Operators on our converting and filling lines move upright rolls and drums between pallets and machines by hand, and we are losing people to back injuries.
We need a floor-standing pneumatic manipulator that carries the weight while one operator guides the load.

1. Loads: rolls and drums of 350 to 500 mm diameter, standing upright, up to 100 kg. They come in batches of one size and weight. Grip them from outside, without marking them, with a hold of at least twice their weight when dry.
2. Grip at any height from 150 to 950 mm above the floor, from 0.9 to 1.6 m from the machine's axis, over at least 270 degrees around it.
3. No more than 100 N of hand force to raise or lower a full load. When the operator stops, the load stops; it must not swing.
4. If the air fails or a hose bursts, the load must neither fall nor be let go. It must not be possible to release a hanging load. Gripping and releasing need two hands, to ISO 13851.
5. Once parked, it stays put against a sideways push of 60 N at the load.
6. Shop air at 0.6 MPa through a 12 mm hose. There is no electrical supply at these places.
7. It stands on a concrete floor, with a foot within 650 mm square, under a 3.5 m ceiling that can carry nothing. Nothing may swing out more than 0.6 m behind its axis.
8. No more than 650 kg, so that our truck can place it.
9. Two shifts a day in dusty halls. Our own fitters repair it, so wearing parts must be adjusted and replaced with ordinary workshop tools.
10. 120 machines a year. The maker is a steel fabricator with its own machine shop. It makes no moulds, dies or patterns for a single product, and holds its work in standard vises and chucks.

---

**What the load asks of the machine**

The payload is 981 N, but the clamp, arm and head that carry it weigh more. I estimate about 2.4 kN of dead weight at the end of the lifting links, so the balance must carry 3.4 kN there. With the arm straight and level, the tipping moment at the floor is about 6.5 kN m: 2.1 from the payload at 2.17 m, the rest estimated from the arm. The second case is the elbow at a right angle, when load and clamp hang 920 mm to one side and twist the links with about 2.3 kN m. For hand forces I allow 200 N at the handle.

**A rigid folding arm on a floor column**

A rope balancer would let the load swing, so the arm must be rigid down to the pads. A single arm of fixed length could only set down on one circle. I use links of 1,100 mm, 150 mm more to a vertical elbow, and an outer arm of 920 mm. With the links at their steepest, 47 degrees, the reach is still 1,100 x cos 47 + 150 + 920 = 1,820 mm.

A plain boom would tilt the clamp through the whole lift. Two parallel links, pivoted 180 mm apart, keep the head upright. From 10.5 degrees down to 47 up they give 1,005 mm of lift.

Column and mast are 168 mm tube with 8 mm wall. At 6.5 kN m the bending stress is 6,500,000 / 153,600 = 42 MPa. Beside the pedestal's hand hole it is 6,500,000 / 91,600 = 71 MPa. The closed mast doubles as an 18 litre air reservoir.

**Balancing without a counterweight**

A counterweight 0.45 m behind the axis would need 3,750 N m / (9.81 x 0.45) = 850 kg, which breaks the mass limit. An air cylinder behind the mast pulls down a tail on the upper link instead.

Its rod eye sits 215 mm behind the pivot and 32 mm above the link's axis. The pull's lever then shrinks almost exactly as the load's does: their ratio stays between 0.196 and 0.201 over the travel. With 17.2 kN of pull that leaves an error of about 47 N at the load.

A 200 mm bore would need about 0.58 MPa for 100 kg, which leaves a regulator nothing to work with on a 0.6 MPa supply. A 250 mm bore needs 0.365 MPa. At the regulator's limit of 0.4 MPa it lifts nearly 130 kg.

**Links that resist twist**

Both links are 90 x 90 x 8 mm box tube. If they share the side load equally, the shear is 1,150,000 / (2 x 82² x 8) = 11 MPa. Each pivot has a 30 mm pin in two sealed roller bearings, spread over a 104 mm boss. The outer spacers slide through the fork's cheeks and stand 0.5 mm proud, so the end caps clamp the bearings and do not squeeze the fork.

**Three upright joints that turn by hand**

Slew, elbow and swivel each turn on two opposed tapered roller bearings, of 90, 65 and 45 mm bore. The slew pair stands 161 mm over its cones, so 6.5 kN m puts about 40 kN on each. There is a seal below or above each pair, a grease nipple between the bearings, and a locknut that sets the preload.

Slew and elbow have air-pressed brakes on discs. The slew brake gives 3,014 N x 0.95 x 0.5 x 0.133 m = 190 N m, or 88 N at full reach. The elbow brake gives 104 N m, or 113 N on the outer arm. Guides round the shoes keep the braking force off the piston rods.

On its bearings alone the swivel would turn under a push at the load's rim, where 60 N make 60 x 0.25 = 15 N m. Two leaf springs on its hub press brake linings on the housing with 300 N each, which gives 2 x 300 x 0.5 x 0.065 = 19.5 N m, or 78 N at the rim. Turning the clamp takes about 32 N at the foot of the handle loop. The leaves have slotted feet: a fitter pushes them in by about 3 mm, and again as the linings wear, until a spring balance at the rim reads 78 N.

Polyurethane buffers end the slew at 308 degrees and the elbow at 259. The slew buffers take 80 J; I estimate 73 J for a full load at 30 degrees a second, with the elbow folded on its stop toward the control box, still to be tested. The elbow's buffers take 30 J, and the same speed brings about 30 J there, so larger ones must be chosen.

**Jaws for 350 to 500 mm**

Two hanging jaws close on V-shaped pads faced with rubber, whose wings slope 15 degrees. Rounds from 300 to 575 mm rest on the wings' faces and not on their edges. At 1.9 kN a pad and a friction of 0.6, the hold is 2 x 1,900 / cos 15 x 0.6 = 2.36 kN, which is 2.4 times the load.

One upright cylinder pulls a crosshead, and four links pull both jaws in together, so the load stays centred. A 350 mm roll needs 12.5 kN of pull. A 160 mm bore would need 0.66 MPa for that, more than the supply; a 200 mm bore needs 0.41, and 0.27 for a 500 mm roll.

**When air or attention fails**

All logic is pneumatic. A stop or a weak supply shuts the lift cylinder off and sets both brakes from the reservoir. An air fuse on the lift cylinder answers a burst hose, and a piloted check valve on the clamp cylinder keeps the grip. The loaded balance can be chosen only after the jaws have stalled on a workpiece. Release first selects the empty balance, so a hanging load sinks, and the jaws open only once its weight is off the lift cylinder's air. The two-hand buttons are 286 mm apart on centres, or 264 mm between their 22 mm bodies, where ISO 13851 asks for 260.

**Plate, tube and bar**

At 120 a year without dedicated tooling, the steel pieces are cut, bent, milled or turned, and most are welded. Plates are laser cut in S235 or S355, and tubes are sawn. Housings and spindles are turned, and the lift's pins and the toggle links are of 42CrMo4. Bearing seats near welds are bored after welding. The elbow housing is kept to 148 mm so that a standard vise holds the welded head for that. Cylinders, valves, bearings, buffers, leaf springs and bushes are bought.

**Hoses**

A 36 mm conduit follows the links, hangs in a loop at the elbow and arches over the swivel, with two 12 mm hoses and eight 4 mm tubes inside. The supply hose lies slack round the foot and pays out as the mast turns. The swivel stops at 332 degrees to spare the conduit.

**Assembly and repair**

The pedestal is anchored and levelled first. The slew unit, fork, links and lift cylinder follow, then the elbow with its arm, the swivel, the clamp built on the bench, and last handle and control box. The locknuts are turned and locked from their faces. The slew nut faces down into the pedestal, and without a way in, the upper machine would have to come off to set it. So the pedestal has a hand hole, 80 mm wide and 180 high, under a rolled cover. A hand goes in edgewise and a two-pin key of 120 mm lengthwise; the key is turned by a ratchet on an extension, as the nut is 122 mm above the hole. The arm is propped first, so that it does not tip the spindle. Jaw pivots run in dry bushes on shoulder screws. To reach the pivot bearings, a link is unpinned and taken out; they are pressed into its bosses from outside, against circlips.

**Check against the brief**

The changes still asked for above and below are not in the model yet; all of them must be, before its release.

1. Loads: size met, 300 to 575 mm. Weight met. Hold 2.4 times on paper; friction to be tested. No marks: to be tested on the buyer's softest rolls, at 1.9 kN a pad.
2. Grip height: met, from about 125 mm with the jaws open round the load to 1,090 mm, but open for wide loads that stand more than about 200 mm above the pads, as said at the end. Distance: met, from 0.73 m, by folding away from the control box, to 1.82 m at any height. Turn: met, 308 degrees.
3. Hand force: to be tested. Geometry takes 47 N, and each kPa of seal friction adds 9 N. No swing: met by the rigid arm. Stopping where it is left: missed, since friction must outweigh those 47 N yet stay under 100 - 47 = 53 N. A lever on the handle must shut off the lift cylinder when it is let go, except while the release buttons are held, since the load has to settle before the jaws can open. Its valve, its tubes and its place on the loop have to be worked out. Sideways it is missed too, as slew and elbow coast until the brake knob is turned: the lever must also set both brakes, and their stopping distance has to be worked out.
4. Air failure and burst hoses: provided for; to be tested on each machine. No release of a hanging load: missed under 15 kg, and at the very bottom of the lift, where the cylinder's end stop carries the load; provided for otherwise. A sprung joint between drop tube and clamp, below the handle so that a pull there cannot hide the load, must feel the load itself and bar its release; its springs and its valve have to be worked out, and how light a load it feels has to be tested. Two hands: met, with blocks to ISO 13851 type IIIA.
5. Parking: met by calculation while the reservoir holds air, with 88 N for the arm at the worst reach and 78 N for the clamp on its swivel. Missed once the reservoir is vented, since the slew and elbow brakes then let go. Springs must press both brakes and air lift them, both sized anew for the 60 N, since the same air cannot lift springs as strong as itself.
6. Air only: met. Flow through the 12 mm hose: to be tested, since lifting at 0.3 m/s draws about 13 litres of free air a second and the supply valve trips at 0.5 MPa.
7. Foot: met, 550 mm. Height: met, 3.13 m at full lift. Tail: met, about 0.52 m at the lift hose. Floor: three anchors share the pull, 6.5 / (3 x 0.46) = 4.7 kN each with the arm square to the foot, and with the arm over a corner the anchor there takes up to 6.5 x 0.325 / (6 x 0.23²) = 6.7 kN; the buyer must still give the slab's thickness and strength.
8. Mass: met, about 560 kg by estimate.
9. Repair: met with a press, a pin spanner and, for the slew bearings, a two-pin key on a ratchet through the pedestal's hand hole. New slew bearings need the upper machine lifted off the pedestal, which the truck can do. Two-shift life: to be tested in dust, above all the open brake linings and the dry bushes.
10. Volume: met without dedicated tooling.

**What I accept**

- The loaded balance suits one weight. Each new batch means resetting its regulator, and the clamp's for a new diameter.
- A load under 15 kg is too light for the valve that guards its release, until point 4 is mended.
- If a load is lost, the arm jumps about 0.2 m before the throttles hold it to 0.3 m/s. An oil cylinder with a flow fuse, beside the lift cylinder, must catch it sooner; its size has to be worked out, and its drag adds to the hand force.
- The jaw frames limit how far a load may stand above the pads, to about 200 mm for a 500 mm roll. Tall drums must be gripped near the top. So a 500 mm roll over about 350 mm tall cannot be taken at 150 mm. This stays open: the buyer must say how tall the loads are, and the jaw frames must be set wider if they need it.
- The elbow folds 30 degrees less toward the control box.
- Fully shut jaws clear the floor by only about 9 mm at the bottom of the lift, less the arm's sag. That has to be worked out, and the lift stopped higher if they touch.

design.py (build123d, millimetres) builds the pieces and their assembly, and ends with product, the parts list, where each made piece names the folder of its shop programs. Its other words: bodies: what moves as one, the first standing still; joins: how the copies of a body hold; joints: a tree, each at 0 in the pose drawn; stops: copies that meet at the end of a range; loops: pins that close a linkage; followers: pushed along until they touch; cables: drawn only; order: each copy with the way it comes from, and how far; show: about six seconds of the product at work; stands: false if it is held, hung or bolted down; mounted: what a wall, door or bench holds; carries: the load of its use; yearly: how many are made in a year; spec: the ratings, loads, sizes and flows of such a product; drives: what moves each axis; tools: tool points with their payload. Part 1 of 5:

FILE: design.py
"""Column-mounted pneumatic balancing manipulator, 100 kg, with a toggle clamp for upright rolls and drums."""

from math import acos, asin, atan2, cos, degrees, hypot, radians, sin, sqrt, tan

from build123d import *


SLEW_AT, LIFT_AT, ELBOW_AT, SWIVEL_AT, JAW_AT = -77.5, 11, 71, 51, 22
LIFT_LOW, LIFT_HIGH = -10.5, 47  # 1,005 of lift, ended by the cylinder's cushions; the shut jaws stay off the floor

# ---------------------------------------------------------------- standards
PITCH = {4: 0.7, 5: 0.8, 6: 1, 8: 1.25, 10: 1.5, 12: 1.75, 16: 2}
CLEAR = {4: 4.5, 5: 5.5, 6: 6.6, 8: 9, 10: 11, 12: 13.5, 16: 17.5}
CAP_HEAD = {4: 7, 5: 8.5, 6: 10, 8: 13, 10: 16, 12: 18, 16: 24}  # ISO 4762
NUT = {6: (10, 5.2), 10: (16, 8.4), 12: (18, 10.8), 16: (24, 14.8)}  # ISO 4032: across flats, height
SUNK = 2.24  # ISO 10642: head diameter over thread diameter
G14, G34, G1 = (13.16, 1.337), (26.44, 1.814), (33.25, 2.309)  # ISO 228 pipe threads: diameter, pitch
DOWEL, DOWEL_L = 10, 24  # ISO 2338
SLIP = 0.2  # play of a pilot in a welded flange, taken off the shaft
CUP_FIT, CONE_PLAY = 0.03, 0.02  # mean interference of an N7 cup seat, and play of a g6 cone seat, whose load turns with it
HUB_FIT, BUSH_FIT = 0.09, 0.04  # interference of a spindle in its hub, and of a wrapped bush in its H7 bore
CLINCH_D = 8.7  # shank of an M6 clinch nut or standoff
GREASE_THREAD = 8  # depth of the M6 thread for a DIN 71412 nipple

# ---------------------------------------------------------------- pedestal
BASE, BASE_T, BASE_R, BASE_VENT = 550, 20, 40, 40
ANCHOR_SQUARE, ANCHOR_HOLE, LEVEL_SQUARE = 460, 20, 360
GUSSETS, GUSSET_H, GUSSET_L, GUSSET_T, GUSSET_TOE = 6, 235, 98, 12, 10
COLUMN_D, COLUMN_WALL = 168, 8
HAND_HOLE_W, HAND_HOLE_H, Z_HAND_HOLE, HAND_HOLE_AT = 80, 180, 430, -90  # lets a hand and a key in to the slew locknut
COVER_W, COVER_H, COVER_T, COVER_SCREWS = 110, 230, 3, [(103, 0), (-103, 0)]
Z_FLANGE, FLANGE_T, FLANGE_STOCK = 605, 18, 20
COLUMN_FLANGE_D, COLUMN_PILOT, COLUMN_PCD, COLUMN_BOLTS, PILOT_L = 290, 156, 250, 8, 5
SOCKET_D, SOCKET_L = 168.5, 8  # takes the tube in the flange's back

# ---------------------------------------------------------------- slew
SLEW_BEARING = (90, 140, 32, 24)  # 32018 X: bore, outside, width, cup width
SLEW_SEAL, SLEW_NUT = (110, 140, 12), (90, 2, 120, 26)  # DIN 3760, and a locknut that is turned and locked from its face
SLEW_HOUSING_D, SLEW_SHOULDER = 168, 128
Z_SLEW_CUPS, SLEW_GREASE_AT = (700, 797), 90  # back faces of the two cups, and the nipple between them
Z_SLEW_DISC, SLEW_DISC_D, SLEW_DISC_T, SLEW_DISC_BORE = 843, 350, 10, 116
SLEW_DISC_PCD, SLEW_DISC_SCREWS = 154, 12
STOP_HOLES, STOP_FIRST, SLEW_STOP_R, SLEW_STOP_AT = 12, 15, 162, -105
STOP_ROOT, STOP_TIP, STOP_T = 60, 24, 25  # the fingers that carry the buffers
SLEW_BUFFER, ELBOW_BUFFER = dict(d=40, length=50, seat=40, spacer=12), dict(d=25, length=30, seat=30, spacer=6)  # each meets the head of an M12 stop screw, raised on a spacer
BUFFER_STUD, BUFFER_GAP = 10, 2  # the gap lies between a buffer and its disc
Z_MAST_FOOT, MAST_FOOT_T = 855, 40
MAST_BEVEL, MAST_BACKING = 7, 8  # the groove that the mast's butt weld fills, and the pilot that backs its root
SUMP_D, Z_SUMP, Z_DRAIN, DRAIN_AT, DRAIN_BORE, DRAIN_THREAD = 25, 866, 872, 135, 11.8, 12  # the reservoir drains through the foot, from under the weld

# ---------------------------------------------------------------- mast and fork
Z_FORK, MAST_PLATE, MAST_PLATE_T, MAST_BOLT_SQUARE = 1915, 240, 20, 190
Z_AIR_PORT, Z_SAFETY_PORT = 1596, 1820
Z_PIVOT, PIVOT_GAP = 2095, 180
CHEEK_T, CHEEK_GAP, CHEEK_FOOT, CHEEK_TOP, CHEEK_OVER = 20, 113, 140, 110, 130
FORK_CAP_T = 12

# ---------------------------------------------------------------- parallelogram
LINK, NOSE = 1100, 150  # pivot to pivot, and pivot to elbow axis
LEVER, LEVER_UP = 215, 32  # the rod eye lies behind the pivot and above the link's axis, which evens the balance over the lift
LINK_TUBE, LINK_END_R, LINK_OVER, LINK_TAIL = (90, 90, 8), 50, 51, 155
LINK_CAP_T, LINK_CAP_W, LINK_CAP_ARC, LINK_VENT = 3, 80, 108, (150, 4)  # rolled caps close the round ends
LINK_CLIPS, LINK_CLIP_Z = (250, 800), -24
PIVOT_BEARING, RING_STEP = (30, 55, 34), 0.5  # SL04 5006-PP, its outer ring a step narrower on each side
BOSS_D, BOSS_L, BOSS_HOLE = 68, 104, 68.2
CIRCLIP_D, CIRCLIP_T, CIRCLIP_GROOVE = 58, 2, 2.15  # DIN 472 for a bore of 55
SPACER_D, PIN_PLAY, PIN_CAP_D, PIN_CAP_T = 39, 0.02, 54, 8
CHEEK_BORE, PIVOT_FLOAT = 40, 0.5  # the outer spacers go in through the cheeks and stand proud of them, so the caps clamp the bearings and not the fork
PIN_THREAD, PIN_DRILL = 28, 34  # depths in each end of a pin
LEVER_FROM, LEVER_H, LEVER_R, LEVER_T = 50, 56, 40, 10

# ---------------------------------------------------------------- cylinders, caps and ports to ISO 15552
LIFT_CYL = dict(bore=250, stroke=200, cap=270, cap_t=70, length=520, ties=220, tie=20, rod=50, boss=90, boss_l=70, thread=42, thread_l=84, nut=21, port=G1)
CLAMP_CYL = dict(bore=200, stroke=100, cap=220, cap_t=58, length=305, ties=175, tie=16, rod=40, boss=75, boss_l=70, thread=36, thread_l=72, nut=18, port=G34)
PORT_DEPTH, CLAMP_CYL_THREAD = 20, 24
CLAMP_SPIGOT, CLAMP_ROD_OUT = 6, 95  # ISO 15552: VA of the rear cap, and WH
FOOT_X, Z_FOOT, FOOT_DROP = -330, 1110, 90  # the pin under the lift cylinder
EYE_PIN, EYE_W, EYE_R, EYE_L, EYE_SPACER_D, EYE_PLAY = 40, 49, 46, 142, 52, 0.5  # ISO 8139 rod eye
BRACKET_T, BRACKET_R, BRACKET_DROP = LEVER_T, 45, 100

# ---------------------------------------------------------------- brakes
SLEW_BRAKE = dict(bore=80, side=94, length=51, screws=74, screw=10, thread=18, reach=133, rod_out=9)  # the stop screw passes under it
ELBOW_BRAKE = dict(bore=63, side=75, length=57, screws=60, screw=8, thread=14, reach=117, rod_out=3)
BRAKE_GAP, LINING_T, SHOE_D, SHOE_T, SHOE_STUD, BRAKE_ROD = 2, 4, 34, 12, 13, 20
GUIDE_W, GUIDE_T, GUIDE_OVER, GUIDE_PLAY = 70, 8, 10, 0.3  # a fork round each shoe takes the braking force off the piston rod
SLEW_BRACKET_W, SLEW_BRACKET_OUT, SLEW_BRACKET_T = 100, 184, 12
ELBOW_BRACKET_W, ELBOW_BRACKET_OUT, ELBOW_BRACKET_T = 82, 198, 20

# ---------------------------------------------------------------- head and elbow; heights from the head's lower pivot
HEAD_D, Z_HEAD_BOTTOM, Z_HEAD_TOP, HEAD_SHOULDER = 148, -76, 127, 90
EAR_R, HEAD_BACK_T, HEAD_BACK_H = 46, 15, 150
ELBOW_FINGER_AT = 150  # one finger on each side keeps the stop screw from under the lower link
ELBOW_STOP_AT = -15  # it ends the fold toward the control box 30 degrees sooner than the other
ELBOW_BEARING = (65, 100, 23, 17.5)  # 32013 X
ELBOW_SEAL, ELBOW_NUT = (80, 100, 10), (65, 2, 85, 22)
Z_ELBOW_CUPS, ELBOW_GREASE_AT = (-37, 95), 105
HEAD_CAP_H, HEAD_CAP_IN, HEAD_CAP_D, HEAD_CAP_BORE, HEAD_CAP_TOP = 25, 10, 104, 90, 5
CAP_RING, CAP_GROOVE_W, CAP_GROOVE_DEPTH = (96, 2), 3, 1.6  # O-ring, squeezed 20%
Z_ELBOW_DISC, ELBOW_DISC_D, ELBOW_DISC_T, ELBOW_STOP_R = -78, 315, 12, 146
HUB_T, HUB_STOCK, SPINDLE_HEAD_T, SPINDLE_PILOT = 24, 25, 12, 50
HUB_GAP, COLLAR_STEP, ELBOW_DISC_BORE = 0.1, 2, 84  # a spindle's head stands proud of its hub, so the flange bolts clamp it
ELBOW_HUB_D, ELBOW_SPINDLE_HEAD, ELBOW_FLANGE_D, ELBOW_PCD, ELBOW_BOLTS = 220, 120, 226, 190, 8

# ---------------------------------------------------------------- outer arm and swivel; swivel heights from the housing's top face
ARM_L, ARM_TUBE, ARM_BACK, ARM_CAP_T = 920, (60, 100, 6), 60, 4
TIP_BOSS_D, TIP_BOSS_WALL, TIP_BOSS_H = 140, 6, 106
ARM_CLIPS, ARM_CLIP_Y = (275, 738), -12
SWIVEL_FLANGE_D, SWIVEL_FLANGE_T, SWIVEL_PCD, SWIVEL_BOLTS, SWIVEL_PILOT = 206, 16, 180, 6, 100
SWIVEL_D, SWIVEL_L, SWIVEL_GAP = 130, 128, 3
SWIVEL_BEARING = (45, 75, 20, 15.5)  # 32009 X
SWIVEL_SEAL, SWIVEL_NUT, SWIVEL_GREASE_AT = (55, 75, 8), (45, 1.5, 65, 18), 120
Z_SWIVEL_CUPS, SWIVEL_SHOULDER, SWIVEL_NUT_ROOM = (-84, -40), 68, 90
SWIVEL_SKIRT, SWIVEL_SKIRT_H, SWIVEL_STOP_R, SWIVEL_STOP_AT = 120, 12, 50, 225
STOP_PIN, STOP_PIN_L = 12, 36  # hardened, and bonded in with retaining compound
SWIVEL_SPINDLE_HEAD, DROP_FLANGE_D, DROP_PCD, DROP_BOLTS = 76, 200, 174, 4
LEAF_W, LEAF_H, LEAF_T, LEAF_R, LEAF_OUT = 44, 57, 2, 3, 97  # two leaf springs on the hub press linings on the housing
LEAF_X, LEAF_Y, LEAF_SLOT = 84, 13, 8  # their screws, and the travel of their slotted feet
DRAG_LINING = (40, 24, 4)  # width, height, and thickness in the middle

# ---------------------------------------------------------------- drop tube and clamp; heights from the drop tube's flange face
DROP_TUBE, DROP_L, Z_DROP_CLIP = (100, 100, 6), 446, -165
PLATE_L, PLATE_W, PLATE_T, PLATE_R = 470, 226, 16, 8
POST_D, POST_X, POST_Y, POST_THREAD, POST_DRILL = 20, 212, 80, 22, 28
JAW_X, JAW_DROP, LUG_TOP, LUG_R, LUG_T, LUG_GAP = 190, 65, 84, 34, 12, 66
JAW_TUBE, JAW_W, JAW_TOP, JAW_L = (60, 60, 5), 260, 40, 400
JAW_PIN_AT, PAD_AT, TONGUE_OVER, FINGER_OVER, FINGER_BEVEL = 227, 542, 30, 55, 20
SLOT_FROM, SLOT_TO, SLOT_W, SLOT_R = 114, 256, 40, 7
PIN_D, BUSH_D, JAW_BOSS_D, JAW_BOSS_L, SLEEVE_D = 20, 23, 42, 62, 32  # ISO 7379 shoulder screws
BUSH_FLANGE_D, BUSH_FLANGE_T, JAW_BUSH_L, TOGGLE_BUSH_L = 30, 1.5, 21.5, 11.5  # ISO 3547 flanged bushes
PIN_WASHER, LOCK_NUT_H = (30, 17, 3), 16  # ISO 7089 and DIN 985, M16
FINGER_CAP_T = 5
CROSS_X, CROSS_H, CROSS_W, CROSS_TONGUE, CROSS_MIDDLE, CROSS_R = 90, 48, 60, 32, 76, 11
TOGGLE, TOGGLE_W, TOGGLE_T, TOGGLE_FLAT, TOGGLE_SLANT, TOGGLE_R, TOGGLE_PLAY = 195, 44, 12, 53, 60, 30, 0.5
PAD_H, PAD_T, PAD_BACK, PAD_FLAT, PAD_WING, PAD_SLANT, PAD_R = 144, 10, 61.5, 40, 86, 15, 15  # rounds of 300 to 575 lie on the wings' faces
PAD_NOTCH, PAD_NOTCH_R, PAD_CORNER, PAD_LUG_H, PAD_LUG_OVER = 7, 130, 10, 60, 32
FACING_T = 3  # rubber, bonded to the pads
PLUNGER_AT, PLUNGER_THREAD, PLUNGER_L, PLUNGER_OUT = 32, (16, 1.5), 75, 26  # under each pad's pivot, it stands the pad upright again
PLUNGER_PIN, PLUNGER_PIN_L, PLUNGER_STROKE = 8, 34, 25

# ---------------------------------------------------------------- handle
HANDLE_PLATE, HANDLE_PLATE_T, HANDLE_BOLTS, Z_HANDLE = (156, 124), 12, (124, 76), -270
HANDLE_TUBE, HANDLE_SLOPE, HANDLE_L, HANDLE_VENT = (70, 70, 4), 32, 408, (100, 10)  # the vent's place and size
BLOCK, BLOCK_T, BLOCK_GAP, BLOCK_SCREWS = 84, 24, 2, (44, 52)
CROSS_SCREWS, CROSS_SCREW_HOLE = [(18, 0), (-18, 0)], 8.2  # through both ends of the loop, so that it cannot turn in its clamp
LOOP_D, LOOP_WALL, LOOP_W, LOOP_H, LOOP_R, LOOP_TILT, LOOP_SEAM = 32, 2.5, 460, 525, 64, 21, 1
BUTTON_BOX, BUTTON_BOX_AT, BUTTON_BOX_IN, BUTTON_EAR = (80, 196, 66), 315, 97, 20
BUTTON_PLATE_T, BUTTON_TAB_H, BUTTON_TAB_OUT, U_BOLT_PITCH, U_BOLT_SPAN, U_SADDLE_T = 4, 180, 31, 154, 38, 3
BUTTON_PITCH, BUTTON_D, BUTTON_EAR_SCREWS, BUTTON_GLAND_Z = 56, 22, 48, 20
BUTTON_OUT, MUSHROOM_D = 10, 40  # the two-hand buttons lie over 260 apart, as ISO 13851 asks

# ---------------------------------------------------------------- control box: x along the arm, y up, z out from the mast
SHEET, SHEET_R = 1.5, 1.5
BOX_SIZE, BOX_Y, Z_BOX = (300, 400, 200), -144, 1604
DOOR_LIP, DOOR_PLAY = 20, 1.5
SADDLE_W, SADDLE_T, SADDLE_R, SADDLE_H, SADDLE_IN, SADDLE_PITCH, SADDLE_SCREWS = 240, 6, 8, 50, 55, 342, (200, 274)
VALVE_PLATE, VALVE_PLATE_T, STANDOFFS, STANDOFF_L = (270, 350), 5, (240, 320), 12
HINGE_D, HINGE_L, HINGE_PITCH = 10, 60, 260
LATCH_X, KEEPER_L, KEEPER_W, KEEPER_T = 132, 26, 36, 3
CONDUIT_D, SLEEVE_HOSE_D, LIFT_HOSE_D, HOSE_D, PILOT_D = 36, 18, 16, 12, 4
CONDUIT_GLAND, SLEEVE_GLAND, LIFT_GLAND, HOSE_GLAND = (50, CONDUIT_D), (25, SLEEVE_HOSE_D), (25, LIFT_HOSE_D), (20, HOSE_D)  # thread, bore
TOP_CONDUIT, TOP_LIFT, TOP_HOSES, BOTTOM_SLEEVE = (70, 75), (-45, 105), [(-10, 150), (-115, 60)], (70, 75)  # x and z in the wall
BACK_HOSE = (115, 184)  # x and y in the back
CLIP_W, CLIP_T, CLIP_TAB = 22, 2, 30
CLIP_SPACER = 10  # lifts the conduit over the handle plate
TIE_W, TIE_T, TIE_X, TIE_LEAN = 5, 1.2, -120, 25  # two cable ties hold the left sleeve on the loop, and one holds the clamp's hoses together

# Bought valves on the plate: body x, y, z; each push-in port's x, y and tube; the place of a gauge
VALVE_EAR, VALVE_FOOT, NIPPLE_H, GAUGE_D = 12, 4, 14, 26
FILTER = dict(size=(56, 56, 56), ports={"in": (-17, -16, HOSE_D), "out": (17, -16, HOSE_D), "supply": (-19, 18, PILOT_D)}, gauge=(8, 12))
SHUT_OFF = dict(size=(70, 26, 40), ports={"in": (-26, 0, HOSE_D), "out": (26, 0, HOSE_D)})
REGULATOR, BIG_REGULATOR = (dict(size=(50, 90, 40), ports={"in": (-16, -34, d), "out": (16, -34, d)}, gauge=(0, 31)) for d in (PILOT_D, HOSE_D))
BOOSTER = dict(size=(66, 66, 50), ports={"in": (-24, -24, HOSE_D), "out": (-24, 24, LIFT_HOSE_D), "pilot": (24, 24, PILOT_D)})
POPPET = dict(size=(66, 24, 40), ports={"in": (-22, 0, LIFT_HOSE_D), "pilot": (-6, 6, PILOT_D), "tap": (6, -6, PILOT_D), "out": (22, 0, LIFT_HOSE_D)})
SPOOL = dict(size=(84, 26, 40), ports={"load": (36, 0, PILOT_D), "in": (8, 0, PILOT_D), "out": (-8, 0, PILOT_D), "empty": (-36, 0, PILOT_D)})
BIG_SPOOL = dict(size=(116, 32, 45), ports={"close": (-50, 0, PILOT_D), "closing": (-20, 0, HOSE_D), "in": (0, 0, HOSE_D), "opening": (20, 0, HOSE_D), "open": (50, 0, PILOT_D)})
LOGIC = dict(size=(34, 20, 24), ports={"in": (-11, 0, PILOT_D), "pilot": (0, 0, PILOT_D), "out": (11, 0, PILOT_D)})
SHUTTLE, TWO_HAND = (dict(size=size, ports={"left": (-11, 0, PILOT_D), "out": (0, 0, PILOT_D), "right": (11, 0, PILOT_D)}) for size in (LOGIC["size"], (64, 50, 34)))
MANIFOLD = dict(size=(156, 25, 25), ports={k: (14 * k - 68, 0, HOSE_D if k in (0, 2, 4, 6) else PILOT_D) for k in range(9)}, gauge=(63, 0))
VALVES = {"Empty regulator": (REGULATOR, -75, 130), "Load regulator": (REGULATOR, 1, 130), "Clamp regulator": (BIG_REGULATOR, 77, 130),
          "Shut-off valve": (SHUT_OFF, -86, 69), "Selector valve": (SPOOL, 17, 69), "Shuttle valve": (SHUTTLE, 104, 69),
          "Filter regulator": (FILTER, -94, -30), "Booster": (BOOSTER, -4, 20), "Blocking valve": (POPPET, 89, 41), "Weight valve": (LOGIC, 104, 16), "Grip valve": (LOGIC, 104, -6),
          "Manifold": (MANIFOLD, 42, -30), "Supply valve": (LOGIC, -20, -56), "Reset shuttle": (SHUTTLE, 42, -56), "Brake valve": (LOGIC, 104, -56),
          "Clamp valve": (BIG_SPOOL, 4, -85), "Closing shuttle": (SHUTTLE, 105, -85), "Grip unit": (TWO_HAND, -22, -130), "Release unit": (TWO_HAND, 68, -130)}


# ================================================================ sizes that follow from those above
def polar(r, angle):
    return r * cos(radians(angle)), r * sin(radians(angle))


def circle_of(diameter, count, first=0):
    return [polar(diameter / 2, first + k * 360 / count) for k in range(count)]


def corners(x, y=None):
    return [(a * x / 2, b * (y or x) / 2) for a in (1, -1) for b in (1, -1)]


def tangent(point, centre, r, side):
    """Where a line from the point touches the circle."""
    dx, dy = point[0] - centre[0], point[1] - centre[1]
    x, y = polar(r, degrees(atan2(dy, dx) + side * acos(r / hypot(dx, dy))))
    return centre[0] + x, centre[1] + y


ANCHORS = corners(ANCHOR_SQUARE) + circle_of(ANCHOR_SQUARE, 4)
COLUMN_HOLES = circle_of(COLUMN_PCD, COLUMN_BOLTS, 180 / COLUMN_BOLTS)
COLUMN_DOWEL = (COLUMN_PCD / 2, 0)
MAST_DOWELS = [(MAST_PLATE / 2 - 14, y) for y in (45, -45)]
ELBOW_HOLES = circle_of(ELBOW_PCD, ELBOW_BOLTS, 180 / ELBOW_BOLTS)
ELBOW_TAPPED = [p for p in ELBOW_HOLES if p[0] > 0 and abs(p[1]) < ARM_TUBE[0]]  # over the arm's shoulders, where no nut fits
ELBOW_THROUGH = [p for p in ELBOW_HOLES if p not in ELBOW_TAPPED]
SWIVEL_HOLES = circle_of(SWIVEL_PCD, SWIVEL_BOLTS, 180 / SWIVEL_BOLTS)
DROP_HOLES = circle_of(DROP_PCD, DROP_BOLTS, 180 / DROP_BOLTS)
POSTS = corners(2 * POST_X, 2 * POST_Y)

PEDESTAL_L = Z_FLANGE - FLANGE_T + SOCKET_L - BASE_T
Z_MAST_TUBE = Z_MAST_FOOT + MAST_FOOT_T
MAST_L = Z_FORK - MAST_PLATE_T - Z_MAST_TUBE
CHEEK_PIVOT = Z_PIVOT - Z_FORK - MAST_PLATE_T
CHEEK_H = CHEEK_PIVOT + PIVOT_GAP + CHEEK_OVER
FORK_W = CHEEK_GAP + 2 * CHEEK_T
EYE_PIN_L = LINK_TUBE[0] + 2 * LEVER_T + 1  # its caps seat on the pin, and leave the plates free
BRACKET_ROOT = -sqrt(COLUMN_D ** 2 - LINK_TUBE[0] ** 2) / 2
EAR_ROOT = -sqrt(HEAD_D ** 2 - CHEEK_GAP ** 2) / 2
BRAKE_STACK = BRAKE_GAP + LINING_T + SHOE_T
Z_SLEW_BRAKE = Z_SLEW_DISC + SLEW_DISC_T + BRAKE_STACK + SLEW_BRAKE["rod_out"] + SLEW_BRAKE["length"]
Z_ELBOW_BRAKE = Z_ELBOW_DISC + BRAKE_STACK + ELBOW_BRAKE["rod_out"] + ELBOW_BRAKE["length"]
Z_ELBOW_JOINT = Z_ELBOW_DISC - ELBOW_DISC_T - HUB_T
Z_ARM = Z_ELBOW_JOINT - FLANGE_T - ARM_TUBE[1] / 2
Z_SWIVEL = Z_ARM - ARM_TUBE[1] / 2 - FLANGE_T
Z_SWIVEL_JOINT = -SWIVEL_L - SWIVEL_GAP - HUB_T
Z_CYL_TOP = -FLANGE_T - DROP_L - PLATE_T
Z_CYL_BOTTOM = Z_CYL_TOP - CLAMP_CYL["length"]
Z_JAW = Z_CYL_BOTTOM - PLATE_T - JAW_DROP
BAR_Y = (JAW_W - JAW_TUBE[0]) / 2
SLEEVE_L = (JAW_TUBE[0] - TOGGLE_T) / 2 - BUSH_FLANGE_T - TOGGLE_PLAY
TOGGLE_Y = CROSS_TONGUE / 2 + TOGGLE_PLAY
TOGGLE_SET = BAR_Y - TOGGLE_T / 2 - TOGGLE_Y
TOGGLE_LINE = [(-TOGGLE_W / 2, TOGGLE_T / 2), (TOGGLE_FLAT, TOGGLE_T / 2), (TOGGLE_FLAT + TOGGLE_SET / tan(radians(TOGGLE_SLANT)), TOGGLE_T / 2 + TOGGLE_SET), (TOGGLE + TOGGLE_W / 2, TOGGLE_T / 2 + TOGGLE_SET)]
TOGGLE_DIP = degrees(acos((JAW_X + JAW_PIN_AT * sin(radians(JAW_AT)) - CROSS_X) / TOGGLE))
Z_CROSS = Z_JAW - JAW_PIN_AT * cos(radians(JAW_AT)) + TOGGLE * sin(radians(TOGGLE_DIP))
PAD_HALF = PAD_FLAT / 2 - (PAD_R + PAD_T / 2) * tan(radians(PAD_SLANT / 2))  # where the pad's bends begin
PAD_LUG_L = PAD_BACK + ((LUG_GAP + LUG_T) / 2 - PAD_HALF - (PAD_R + PAD_T) * tan(radians(PAD_SLANT / 2))) * tan(radians(PAD_SLANT))  # from the pivot to the wing's back
PLUNGER_TIP = (PAD_BACK - PLUNGER_PIN / 2 + PLUNGER_AT * sin(radians(JAW_AT))) / cos(radians(JAW_AT)) + (PLUNGER_PIN - JAW_TUBE[0]) / 2  # out of the finger's face
DOOR_SIZE = (BOX_SIZE[0] + 2 * (SHEET + DOOR_PLAY), BOX_SIZE[1] + 2 * (SHEET + DOOR_PLAY), DOOR_LIP)
Z_DOOR = BOX_SIZE[2] + SHEET
KEEPER_HOLE = LATCH_X + SHEET - BOX_SIZE[0] / 2
BUTTON_EAR_Y = BUTTON_BOX[1] / 2 + BUTTON_EAR - 8
BUTTON_YS = (BUTTON_PITCH, 0, -BUTTON_PITCH)
HUB_H = HUB_T - HUB_GAP
ARM_END = ARM_L - round(sqrt(TIP_BOSS_D ** 2 - ARM_TUBE[0] ** 2) / 2) + 1  # as sawn, before it is coped to the tip boss
SLEW_SIDE, ELBOW_SIDE = (STOP_TIP / 2 + buffer["length"] + CAP_HEAD[12] / 2 for buffer in (SLEW_BUFFER, ELBOW_BUFFER))  # from a finger's middle to the stop screw that its buffer meets
SLEW_BUFFER_R = round(sqrt(SLEW_STOP_R ** 2 - (SLEW_SIDE - SLEW_BUFFER["length"] / 4) ** 2))  # the screw passes the buffer's middle halfway through its stroke
ELBOW_BUFFER_R = round(sqrt(ELBOW_STOP_R ** 2 - ELBOW_SIDE ** 2))
Z_SLEW_FINGER = Z_SLEW_DISC + SLEW_DISC_T + BUFFER_GAP + (SLEW_BUFFER["d"] - STOP_T) / 2
PIVOT_W = FORK_W + 2 * PIVOT_FLOAT
SLEW_GREASE = (SLEW_HOUSING_D, SLEW_GREASE_AT, sum(Z_SLEW_CUPS) / 2)
ELBOW_GREASE = (HEAD_D, ELBOW_GREASE_AT, sum(Z_ELBOW_CUPS) / 2)
SWIVEL_GREASE = (SWIVEL_D, SWIVEL_GREASE_AT, sum(Z_SWIVEL_CUPS) / 2)
DRAIN = (SLEW_HOUSING_D, DRAIN_AT, Z_DRAIN)


def radial(diameter, angle, z):
    """A plane on the outside of a round piece, facing out, with its x upward."""
    return Plane((*polar(diameter / 2, angle), z), x_dir=(0, 0, 1), z_dir=(*polar(1, angle), 0))


def rod_eye(lift):
    """From the lift cylinder's foot pin to its rod eye, as x and z."""
    (back_x, back_z), (up_x, up_z) = polar(-LEVER, lift), polar(LEVER_UP, lift + 90)
    return back_x + up_x - FOOT_X, Z_PIVOT + PIVOT_GAP + back_z + up_z - Z_FOOT


def lift_lever(lift):
    """From the upper pivot to the line of the cylinder's pull."""
    x, z = rod_eye(lift)
    return (x * (Z_FOOT - Z_PIVOT - PIVOT_GAP) - z * FOOT_X) / hypot(x, z)


ROD_EYE = rod_eye(LIFT_AT)
LIFT_SHUT = hypot(*rod_eye(LIFT_HIGH))  # pin to pin with the rod in; the rod eye is set to it


# ================================================================ sections of the turned pieces: (diameter, z, chamfer), from the lower end up
def spindle_shank(bearing, nut, first, last):
    """Two bearing seats with a relief between them and the locknut's thread, from the cone face at first to the end beyond the cone face at last."""
    d, _, width, _ = bearing
    way = 1 if last > first else -1
    seat, inner = d - CONE_PLAY, width + 2
    return [(seat, first), (seat, first + way * inner), (d - 1, first + way * (inner + 2)), (d - 1, last - way * (inner + 2)), (seat, last - way * inner),
            (seat, last - way * 7), (d - 3, last - way * 7), (d - 3, last - way * 2), (d, last - way * 2), (d, last + way * (nut[3] + 4), 2)]


SLEW_CONES = (Z_SLEW_CUPS[0] - SLEW_BEARING[2], Z_SLEW_CUPS[1] + SLEW_BEARING[2])
ELBOW_CONES = (Z_ELBOW_CUPS[0] - ELBOW_BEARING[2], Z_ELBOW_CUPS[1] + ELBOW_BEARING[2])
SWIVEL_CONES = (Z_SWIVEL_CUPS[0] - SWIVEL_BEARING[2], Z_SWIVEL_CUPS[1] + SWIVEL_BEARING[2])
SLEW_SEAT, ELBOW_SEAT, SWIVEL_SEAT, PIVOT_SEAT = (bearing[1] - CUP_FIT for bearing in (SLEW_BEARING, ELBOW_BEARING, SWIVEL_BEARING, PIVOT_BEARING))
Z_SOCKET = Z_FLANGE + FLANGE_T - SOCKET_L
MAST_PILOT, Z_MAST_FLOOR = COLUMN_D - 2 * COLUMN_WALL - 0.8, Z_MAST_TUBE + MAST_BACKING

SLEW_HOUSING = ([(COLUMN_PILOT - SLIP, Z_FLANGE - PILOT_L, 1), (COLUMN_PILOT - SLIP, Z_SOCKET), (SLEW_HOUSING_D, Z_SOCKET), (SLEW_HOUSING_D, Z_SLEW_DISC, 0.5)],
                [(SLEW_BEARING[1] + 2, Z_FLANGE - PILOT_L, 1), (SLEW_BEARING[1] + 2, SLEW_CONES[0] + 2), (SLEW_SEAT, SLEW_CONES[0] + 4), (SLEW_SEAT, Z_SLEW_CUPS[0]), (SLEW_SHOULDER, Z_SLEW_CUPS[0]),
                 (SLEW_SHOULDER, Z_SLEW_CUPS[1]), (SLEW_SEAT, Z_SLEW_CUPS[1]), (SLEW_SEAT, Z_SLEW_DISC, 1)])
SLEW_SHANK = spindle_shank(SLEW_BEARING, SLEW_NUT, SLEW_CONES[1], SLEW_CONES[0])[::-1]
SLEW_SPINDLE = (SLEW_SHANK + [(SLEW_SEAL[0], SLEW_CONES[1], 1), (SLEW_SEAL[0], Z_MAST_FOOT), (SLEW_HOUSING_D, Z_MAST_FOOT, 1),
                              (SLEW_HOUSING_D, Z_MAST_TUBE, MAST_BEVEL), (MAST_PILOT, Z_MAST_TUBE), (MAST_PILOT, Z_MAST_FLOOR, 1)],
                [(0, SLEW_SHANK[0][1]), (0, Z_SUMP), (SUMP_D, Z_SUMP), (SUMP_D, Z_MAST_FLOOR, 1)])
HEAD_HOUSING = ([(HEAD_D, Z_HEAD_BOTTOM, 1), (HEAD_D, Z_HEAD_TOP, 2)],
                [(ELBOW_SEAT, Z_HEAD_BOTTOM, 1), (ELBOW_SEAT, Z_ELBOW_CUPS[0]), (HEAD_SHOULDER, Z_ELBOW_CUPS[0]), (HEAD_SHOULDER, Z_ELBOW_CUPS[1]), (ELBOW_SEAT, Z_ELBOW_CUPS[1]), (ELBOW_SEAT, Z_HEAD_TOP, 1)])
CAP_SPIGOT, CAP_GROOVE_D = ELBOW_BEARING[1] - 0.3, ELBOW_BEARING[1] - 2 * CAP_GROOVE_DEPTH
CAP_GROOVE = (-(HEAD_CAP_IN + CAP_GROOVE_W) / 2, -(HEAD_CAP_IN - CAP_GROOVE_W) / 2)
HEAD_CAP = ([(CAP_SPIGOT, -HEAD_CAP_IN, 1), (CAP_SPIGOT, CAP_GROOVE[0]), (CAP_GROOVE_D, CAP_GROOVE[0]), (CAP_GROOVE_D, CAP_GROOVE[1]), (CAP_SPIGOT, CAP_GROOVE[1]), (CAP_SPIGOT, 0), (HEAD_CAP_D, 0), (HEAD_CAP_D, HEAD_CAP_H, 4)],
            [(HEAD_CAP_BORE, -HEAD_CAP_IN, 0.5), (HEAD_CAP_BORE, HEAD_CAP_H - HEAD_CAP_TOP)])


def headed_spindle(joint, head, seal, bearing, nut, cones):
    """A spindle that hangs its hub on a head: pilot, head, the collar that is pressed into the hub, seal land and shank."""
    collar = seal[0] + COLLAR_STEP + HUB_FIT
    return ([(SPINDLE_PILOT - SLIP, joint - PILOT_L, 1), (SPINDLE_PILOT - SLIP, joint), (head, joint, 1), (head, joint + SPINDLE_HEAD_T, 1), (collar, joint + SPINDLE_HEAD_T), (collar, joint + HUB_T),
             (seal[0], joint + HUB_T + 3), (seal[0], cones[0], 1)] + spindle_shank(bearing, nut, *cones), None)


ELBOW_SPINDLE = headed_spindle(Z_ELBOW_JOINT, ELBOW_SPINDLE_HEAD, ELBOW_SEAL, ELBOW_BEARING, ELBOW_NUT, ELBOW_CONES)
SWIVEL_SPINDLE = headed_spindle(Z_SWIVEL_JOINT, SWIVEL_SPINDLE_HEAD, SWIVEL_SEAL, SWIVEL_BEARING, SWIVEL_NUT, SWIVEL_CONES)
Z_SKIRT = SWIVEL_SKIRT_H - SWIVEL_L
SWIVEL_HOUSING = ([(SWIVEL_D, -SWIVEL_L, 1), (SWIVEL_D, -SWIVEL_FLANGE_T, 3), (SWIVEL_FLANGE_D, -SWIVEL_FLANGE_T, 1), (SWIVEL_FLANGE_D, 0, 1), (SWIVEL_PILOT - SLIP, 0), (SWIVEL_PILOT - SLIP, PILOT_L - 1, 1)],
                  [(SWIVEL_SKIRT, -SWIVEL_L, 0.5), (SWIVEL_SKIRT, Z_SKIRT), (SWIVEL_SEAT, Z_SKIRT, 1), (SWIVEL_SEAT, Z_SWIVEL_CUPS[0]), (SWIVEL_SHOULDER, Z_SWIVEL_CUPS[0]), (SWIVEL_SHOULDER, Z_SWIVEL_CUPS[1]),
                   (SWIVEL_SEAT, Z_SWIVEL_CUPS[1]), (SWIVEL_SEAT, SWIVEL_CONES[1], 1), (SWIVEL_NUT_ROOM, SWIVEL_CONES[1]), (SWIVEL_NUT_ROOM, PILOT_L - 1, 0.5)])
BOSS_SEAT = BOSS_L / 2 - PIVOT_BEARING[2]
CIRCLIP_SEAT = BOSS_SEAT + RING_STEP
PIVOT_BOSS = ([(BOSS_D, -BOSS_L / 2, 1), (BOSS_D, BOSS_L / 2, 1)],
              [(PIVOT_SEAT, -BOSS_L / 2, 1), *[p for z in (-CIRCLIP_SEAT, CIRCLIP_SEAT - CIRCLIP_GROOVE) for p in ((PIVOT_SEAT, z), (CIRCLIP_D, z), (CIRCLIP_D, z + CIRCLIP_GROOVE), (PIVOT_SEAT, z + CIRCLIP_GROOVE))],
               (PIVOT_SEAT, BOSS_L / 2, 1)])
BRAKE_SHOE = ([(SHOE_D, 0, 0.5), (SHOE_D, SHOE_T, 0.5), (7.6, SHOE_T), (7.6, SHOE_T + 3), (10, SHOE_T + 3), (10, SHOE_T + SHOE_STUD, 1.2)], None)


def plain(outside, length, bore=None, edge=0.5, start=0):
    """A pin or a sleeve with broken edges."""
    return [(outside, start, edge), (outside, start + length, edge)], bore and [(bore, start, edge), (bore, start + length, edge)]


def flange(outside, thickness, bore, recess=None, depth=0):
    """A disc with its machined face at z = 0, lead-ins at the bore and, if wanted, a recess in that face."""
    return [(outside, 0), (outside, thickness)], ([(recess, 0, 1), (recess, depth), (bore, depth, 0.5)] if recess else [(bore, 0, 1)]) + [(bore, thickness, 1)]


PIVOT_PIN = plain(PIVOT_BEARING[0] - PIN_PLAY, FORK_W - 1, edge=1, start=(1 - FORK_W) / 2)
CYLINDER_PIN = plain(EYE_PIN - PIN_PLAY, EYE_PIN_L, edge=1, start=-EYE_PIN_L / 2)
INNER_SPACER = plain(SPACER_D, 2 * BOSS_SEAT, PIVOT_BEARING[0] + 0.5, start=-BOSS_SEAT)
OUTER_SPACER = plain(CHEEK_BORE - PIN_PLAY, (PIVOT_W - BOSS_L) / 2, PIVOT_BEARING[0])
EYE_SPACER = plain(EYE_SPACER_D, (LINK_TUBE[0] - EYE_W) / 2 - EYE_PLAY, EYE_PIN + 0.5)
PIN_CAP = plain(PIN_CAP_D, PIN_CAP_T, CLEAR[12])
POST = plain(POST_D, CLAMP_CYL["length"])  # a fitter faces it to the length of its cylinder; here both are nominal
JAW_BOSS = plain(JAW_BOSS_D, JAW_BOSS_L, BUSH_D, start=-JAW_BOSS_L / 2)
BAR_SLEEVE = plain(SLEEVE_D, SLEEVE_L, PIN_D)
COLUMN_FLANGE = [(COLUMN_FLANGE_D, 0), (COLUMN_FLANGE_D, FLANGE_T)], [(COLUMN_PILOT, 0, 1), (COLUMN_PILOT, FLANGE_T - SOCKET_L, 0.5), (SOCKET_D, FLANGE_T - SOCKET_L), (SOCKET_D, FLANGE_T, 1)]
ELBOW_FLANGE = flange(ELBOW_FLANGE_D, FLANGE_T, SPINDLE_PILOT)
TIP_FLANGE = flange(SWIVEL_FLANGE_D, FLANGE_T, SPINDLE_PILOT, SWIVEL_PILOT, PILOT_L)
DROP_FLANGE = flange(DROP_FLANGE_D, FLANGE_T, SPINDLE_PILOT)
ELBOW_HUB = flange(ELBOW_HUB_D, HUB_H, ELBOW_SEAL[0] + COLLAR_STEP, ELBOW_SPINDLE_HEAD + 1, SPINDLE_HEAD_T - HUB_GAP)
SWIVEL_HUB = flange(DROP_FLANGE_D, HUB_H, SWIVEL_SEAL[0] + COLLAR_STEP, SWIVEL_SPINDLE_HEAD + 1, SPINDLE_HEAD_T - HUB_GAP)


# ================================================================ sketches that several pieces share
def outline(section):
    """The closed half section of a turned piece as (radius, z), chamfers cut."""
    outside, inside = section
    inside = list(inside or [(0, outside[0][1]), (0, outside[-1][1])])
    if inside[-1][1] < outside[-1][1]:
        inside += [(0, inside[-1][1]), (0, outside[-1][1])]
    ring, points = [*outside, *inside[::-1]], []
    for before, (d, z, *edge), after in zip(ring[-1:] + ring, ring, ring[1:] + ring):
        for other in (before, after) if edge else ():
            step = edge[0] / hypot((other[0] - d) / 2, other[1] - z)
            points.append((d / 2 + (other[0] - d) / 2 * step, z + (other[1] - z) * step))
        points += [] if edge else [(d / 2, z)]
    return points


def half_section(section):
    with BuildSketch(Plane.XZ) as sketch:
        with BuildLine():
            Polyline(*outline(section), close=True)
        make_face()
    return sketch.sketch


def box_section(tube, plane):
    """EN 10219 hollow section: outside corners of twice the wall."""
    w, h, wall = tube
    with BuildSketch(plane) as sketch:
        RectangleRounded(w, h, 2 * wall)
        RectangleRounded(w - 2 * wall, h - 2 * wall, wall, mode=Mode.SUBTRACT)
    return sketch.sketch


def bent_section(line, t, r, plane):
    """The edge view of sheet of thickness t, bent with inside radius r along a middle line."""
    points = [Vector(*p) for p in line]
    normals = [(b - a).normalized().rotate(Axis.Z, 90) for a, b in zip(points, points[1:])]
    mitres = [(a + b) / (1 + a.dot(b)) for a, b in zip(normals[:1] + normals, normals + normals[-1:])]
    sides = {side: [p + m * (side * t / 2) for p, m in zip(points, mitres)] for side in (1, -1)}
    with BuildSketch(plane) as sketch:
        with BuildLine():
            Polyline(*sides[1], *sides[-1][::-1], close=True)
        make_face()
        for k in range(1, len(points) - 1):
            for side in (1, -1):
                inside = side * normals[k - 1].cross(normals[k]).Z > 0
                fillet(sketch.vertices().sort_by_distance(sides[side][k])[0], r if inside else r + t)
    return sketch.sketch


def turned(section):
    with BuildPart() as part:
        revolve(half_section(section))
    return part.part


def blind_thread(size, thread, drill):
    """At the current locations: a tapped hole, and the tap drill's hole under it."""
    CounterBoreHole(round(size - PITCH[size], 1) / 2, size / 2, thread, drill)


def grease_way(place, bore):
    """The nipple's thread, and the way on to the room between the bearings."""
    with Locations(radial(*place)):
        blind_thread(6, GREASE_THREAD, (place[0] - bore) / 2 + 1)


# ================================================================ pedestal
def make_base_plate():
    with BuildPart() as part:
        with BuildSketch():
            RectangleRounded(BASE, BASE, BASE_R)
            Circle(BASE_VENT / 2, mode=Mode.SUBTRACT)  # drains the pedestal
            with Locations(*ANCHORS):
                Circle(ANCHOR_HOLE / 2, mode=Mode.SUBTRACT)
        extrude(amount=BASE_T)
        with Locations(*corners(LEVEL_SQUARE)):
            Hole(16 / 2)
    return part.part


def make_gusset():
    with BuildPart() as part:
        with BuildSketch():
            Polygon((0, 0), (GUSSET_L, 0), (GUSSET_L, GUSSET_TOE), (GUSSET_TOE / 2, GUSSET_H), (0, GUSSET_H), align=None)
            Circle(GUSSET_T, mode=Mode.SUBTRACT)  # clears the column's weld
        extrude(amount=GUSSET_T)
    return part.part


def make_pedestal_tube():
    with BuildPart() as part:
        with BuildSketch():
            Circle(COLUMN_D / 2)
            Circle(COLUMN_D / 2 - COLUMN_WALL, mode=Mode.SUBTRACT)
        extrude(amount=PEDESTAL_L)
        hand_hole = radial(COLUMN_D, HAND_HOLE_AT, Z_HAND_HOLE - BASE_T)
        with BuildSketch(hand_hole.offset(10)):
            SlotOverall(HAND_HOLE_H, HAND_HOLE_W)
        extrude(amount=-COLUMN_D / 2, mode=Mode.SUBTRACT)
        with Locations(hand_hole), Locations(*COVER_SCREWS):
            Hole(6 / 2, 2 * COLUMN_WALL)
    return part.part


def make_hand_hole_cover():
    """Rolled to the pedestal tube; the origin is on the tube's axis, level with the middle of the hole."""
    with BuildPart() as part:
        with BuildSketch():
            Circle(COLUMN_D / 2 + COVER_T)
            Circle(COLUMN_D / 2, mode=Mode.SUBTRACT)
        extrude(amount=COVER_H, both=True)
        with BuildSketch(Plane.YZ):
            RectangleRounded(COVER_W, COVER_H, 12)
        extrude(amount=COLUMN_D, mode=Mode.INTERSECT)
        with Locations(radial(COLUMN_D + 2 * COVER_T, 0, 0)), Locations(*COVER_SCREWS):
            Hole(CLEAR[6] / 2, 2 * COVER_T)
    return part.part


def make_column_flange():
    with BuildPart() as part:
        revolve(half_section(COLUMN_FLANGE))
        with Locations(*COLUMN_HOLES):
            Hole(CLEAR[16] / 2)
        with Locations(COLUMN_DOWEL):
            Hole(DOWEL / 2)
    return part.part


# ================================================================ slew; housing and spindle are dimensioned from the floor
def make_slew_housing():
    with BuildPart() as part:
        revolve(half_section(SLEW_HOUSING))
        with Locations(Plane.XY.offset(Z_SLEW_DISC)), Locations(*circle_of(SLEW_DISC_PCD, SLEW_DISC_SCREWS)):
            blind_thread(6, 15, 19)
        grease_way(SLEW_GREASE, SLEW_SHOULDER)
    return part.part


def make_slew_disc():
    with BuildPart() as part:
        with BuildSketch():
            Circle(SLEW_DISC_D / 2)
            Circle(SLEW_DISC_BORE / 2, mode=Mode.SUBTRACT)
        extrude(amount=SLEW_DISC_T)
        with Locations(*circle_of(2 * SLEW_STOP_R, STOP_HOLES, STOP_FIRST)):
            Hole(12 / 2)
        with Locations(Plane.XY.offset(SLEW_DISC_T)), Locations(*circle_of(SLEW_DISC_PCD, SLEW_DISC_SCREWS)):
            CounterSinkHole(CLEAR[6] / 2, SUNK * 6 / 2, counter_sink_angle=90)
    return part.part


def make_slew_spindle():
    with BuildPart() as part:
        revolve(half_section(SLEW_SPINDLE))
        with Locations(radial(*DRAIN)):  # G1/4
            CounterBoreHole(DRAIN_BORE / 2, G14[0] / 2, DRAIN_THREAD, (SLEW_HOUSING_D - SUMP_D) / 2 + 2)
    return part.part


def stop_finger(around, reach, seat):
    """A flat finger, coped to the round that it is welded on, and tapped through for its buffers at reach from the axis."""
    flank = [(sqrt(around ** 2 - STOP_ROOT ** 2) / 2 - 2, STOP_ROOT / 2), (around / 2, STOP_ROOT / 2), (reach - seat / 2, STOP_TIP / 2), (reach + seat / 2, STOP_TIP / 2)]
    with BuildPart() as part:
        with BuildSketch() as sketch:
            Polygon(*[(x, -y) for x, y in flank], *flank[::-1], align=None)
            fillet(sketch.vertices().group_by(Axis.X)[-1], 2)
            Circle(around / 2, mode=Mode.SUBTRACT)
        extrude(amount=STOP_T)
        with Locations(Plane.XZ), Locations((reach, STOP_T / 2)):
            Hole(8 / 2)
    return part.part


def make_slew_finger():
    return stop_finger(SLEW_HOUSING_D, SLEW_BUFFER_R, SLEW_BUFFER["seat"])


def make_elbow_finger():
    return stop_finger(HEAD_D, ELBOW_BUFFER_R, ELBOW_BUFFER["seat"])


# ================================================================ mast and fork
def make_mast_tube():
    """Welded shut at both ends, it is the air reservoir of 18 litres."""
    with BuildPart() as part:
        with BuildSketch():
            Circle(COLUMN_D / 2)
            Circle(COLUMN_D / 2 - COLUMN_WALL, mode=Mode.SUBTRACT)
        extrude(amount=MAST_L)
        for angle, z in ((0, Z_AIR_PORT), (180, Z_SAFETY_PORT)):  # G1/4, made tight with thread sealant
            with Locations(radial(COLUMN_D, angle, z - Z_MAST_TUBE)):
                Hole(G14[0] / 2, 2 * COLUMN_WALL)
    return part.part


def make_mast_plate():
    with BuildPart() as part:
        with BuildSketch():
            RectangleRounded(MAST_PLATE, MAST_PLATE, 20)
        extrude(amount=MAST_PLATE_T)
        with Locations(*corners(MAST_BOLT_SQUARE)):
            Hole(CLEAR[16] / 2)
        with Locations(*MAST_DOWELS):
            Hole(DOWEL / 2)
    return part.part


def make_fork_cheek():
    with BuildPart() as part:
        with BuildSketch():
            Polygon((-CHEEK_FOOT / 2, 0), (CHEEK_FOOT / 2, 0), (CHEEK_TOP / 2, CHEEK_H), (-CHEEK_TOP / 2, CHEEK_H), align=None)
        extrude(amount=CHEEK_T)
        with Locations((0, CHEEK_PIVOT), (0, CHEEK_PIVOT + PIVOT_GAP)):
            Hole(CHEEK_BORE / 2)
    return part.part


def make_fork_cap():
    with BuildPart() as part:
        with BuildSketch():
            RectangleRounded(CHEEK_TOP, FORK_W - CHEEK_T, 4)
        extrude(amount=FORK_CAP_T)
    return part.part


def make_cylinder_bracket():
    """The origin is the lift cylinder's foot pin."""
    root = (BRACKET_ROOT - FOOT_X, -BRACKET_DROP)
    with BuildPart() as part:
        with BuildSketch():
            Circle(BRACKET_R)
            Polygon(root, (root[0], BRACKET_R), (0, BRACKET_R), tangent(root, (0, 0), BRACKET_R, -1), align=None)
        extrude(amount=BRACKET_T)
        Hole(EYE_PIN / 2)
    return part.part


def brake_bracket(brake, around, width, out, thickness):
    """A shelf, coped to the tube that it is welded on, with the brake cylinder under it."""
    with BuildPart() as part:
        with BuildSketch() as sketch:
            Rectangle(out, width, align=(Align.MIN, Align.CENTER))
            fillet(sketch.vertices().group_by(Axis.X)[-1], 10)
            Circle(around / 2, mode=Mode.SUBTRACT)
        extrude(amount=thickness)
        with Locations((brake["reach"], 0)), Locations(*corners(brake["screws"])):
            Hole(CLEAR[brake["screw"]] / 2)
    return part.part


def make_slew_brake_bracket():
    return brake_bracket(SLEW_BRAKE, COLUMN_D, SLEW_BRACKET_W, SLEW_BRACKET_OUT, SLEW_BRACKET_T)


def make_elbow_brake_bracket():
    return brake_bracket(ELBOW_BRAKE, HEAD_D, ELBOW_BRACKET_W, ELBOW_BRACKET_OUT, ELBOW_BRACKET_T)


def shoe_guide(brake, around):
    """A fork, coped to the round that it is welded on; the shoe slides in its slot."""
    with BuildPart() as part:
        with BuildSketch() as sketch:
            Rectangle(brake["reach"] + GUIDE_OVER, GUIDE_W, align=(Align.MIN, Align.CENTER))
            fillet(sketch.vertices().group_by(Axis.X)[-1], 6)
            Circle(around / 2, mode=Mode.SUBTRACT)
            with Locations((brake["reach"] + GUIDE_OVER, 0)):
                SlotCenterToCenter(2 * GUIDE_OVER + 2, SHOE_D + GUIDE_PLAY, mode=Mode.SUBTRACT)
        extrude(amount=GUIDE_T)
    return part.part


def make_slew_shoe_guide():
    return shoe_guide(SLEW_BRAKE, SLEW_HOUSING_D)


def make_elbow_shoe_guide():
    return shoe_guide(ELBOW_BRAKE, HEAD_D)


def make_brake_shoe():
    return turned(BRAKE_SHOE)

# ================================================================ parallelogram
def link_tube(tail):
    """A box tube along x with a boss hole at each pivot; it ends round about a pivot, or square at the tail."""
    with BuildPart() as part:
        extrude(box_section(LINK_TUBE, Plane.YZ.offset(-(tail or LINK_OVER))), amount=(tail or LINK_OVER) + LINK + LINK_OVER)
        with BuildSketch(Plane.XZ):
            with Locations((LINK / 2 - tail, 0)):
                SlotCenterToCenter(LINK + 2 * tail, 2 * LINK_END_R)
            with Locations((0, 0), (LINK, 0)):
                Circle(BOSS_HOLE / 2, mode=Mode.SUBTRACT)
        extrude(amount=LINK_TUBE[0], both=True, mode=Mode.INTERSECT)
    return part.part


def make_lower_link():
    with BuildPart() as part:
        add(link_tube(0))
        with Locations(Plane((LINK_VENT[0], 0, -LINK_TUBE[1] / 2), z_dir=(0, 0, -1))):
            Hole(LINK_VENT[1] / 2, 2 * LINK_TUBE[2])
    return part.part


def make_upper_link():
    with BuildPart() as part:
        add(link_tube(LINK_TAIL))
        with Locations(Plane.XZ.offset(LINK_TUBE[0] / 2)), Locations(*[(x, LINK_CLIP_Z) for x in LINK_CLIPS]):
            Hole(6 / 2, 2 * LINK_TUBE[2])
    return part.part


def make_link_cap():
    """It starts level at the origin and curls up round the link's end."""
    with BuildPart() as part:
        with BuildSketch(Plane.YZ):
            Rectangle(LINK_CAP_W, LINK_CAP_T, align=(Align.CENTER, Align.MIN))
        revolve(axis=Axis((0, 0, LINK_END_R + LINK_CAP_T), (0, -1, 0)), revolution_arc=LINK_CAP_ARC)
    return part.part


def make_pivot_boss():
    return turned(PIVOT_BOSS)


def make_lever_plate():
    """The origin is the rod eye's pin."""
    low, high = ((LEVER - LEVER_FROM, side * LEVER_H / 2 - LEVER_UP) for side in (-1, 1))
    with BuildPart() as part:
        with BuildSketch():
            Circle(LEVER_R)
            Polygon(low, high, tangent(high, (0, 0), LEVER_R, 1), tangent(low, (0, 0), LEVER_R, -1), align=None)
        extrude(amount=LEVER_T)
        Hole(EYE_PIN / 2)
    return part.part


def tapped_pin(section, size, thread, drill):
    (_, low, _), (_, high, _) = section[0]
    with BuildPart() as part:
        revolve(half_section(section))
        with Locations(Plane.XY.offset(high), Plane((0, 0, low), z_dir=(0, 0, -1))):
            blind_thread(size, thread, drill)
    return part.part


def make_pivot_pin():
    return tapped_pin(PIVOT_PIN, 12, PIN_THREAD, PIN_DRILL)


def make_cylinder_pin():
    return tapped_pin(CYLINDER_PIN, 12, PIN_THREAD, PIN_DRILL)


def make_inner_spacer():
    return turned(INNER_SPACER)


def make_outer_spacer():
    return turned(OUTER_SPACER)


def make_eye_spacer():
    return turned(EYE_SPACER)


def make_pin_cap():
    return turned(PIN_CAP)


# ================================================================ head and elbow
def make_head_housing():
    with BuildPart() as part:
        revolve(half_section(HEAD_HOUSING))
        grease_way(ELBOW_GREASE, HEAD_SHOULDER)
    return part.part


def make_head_cap():
    return turned(HEAD_CAP)
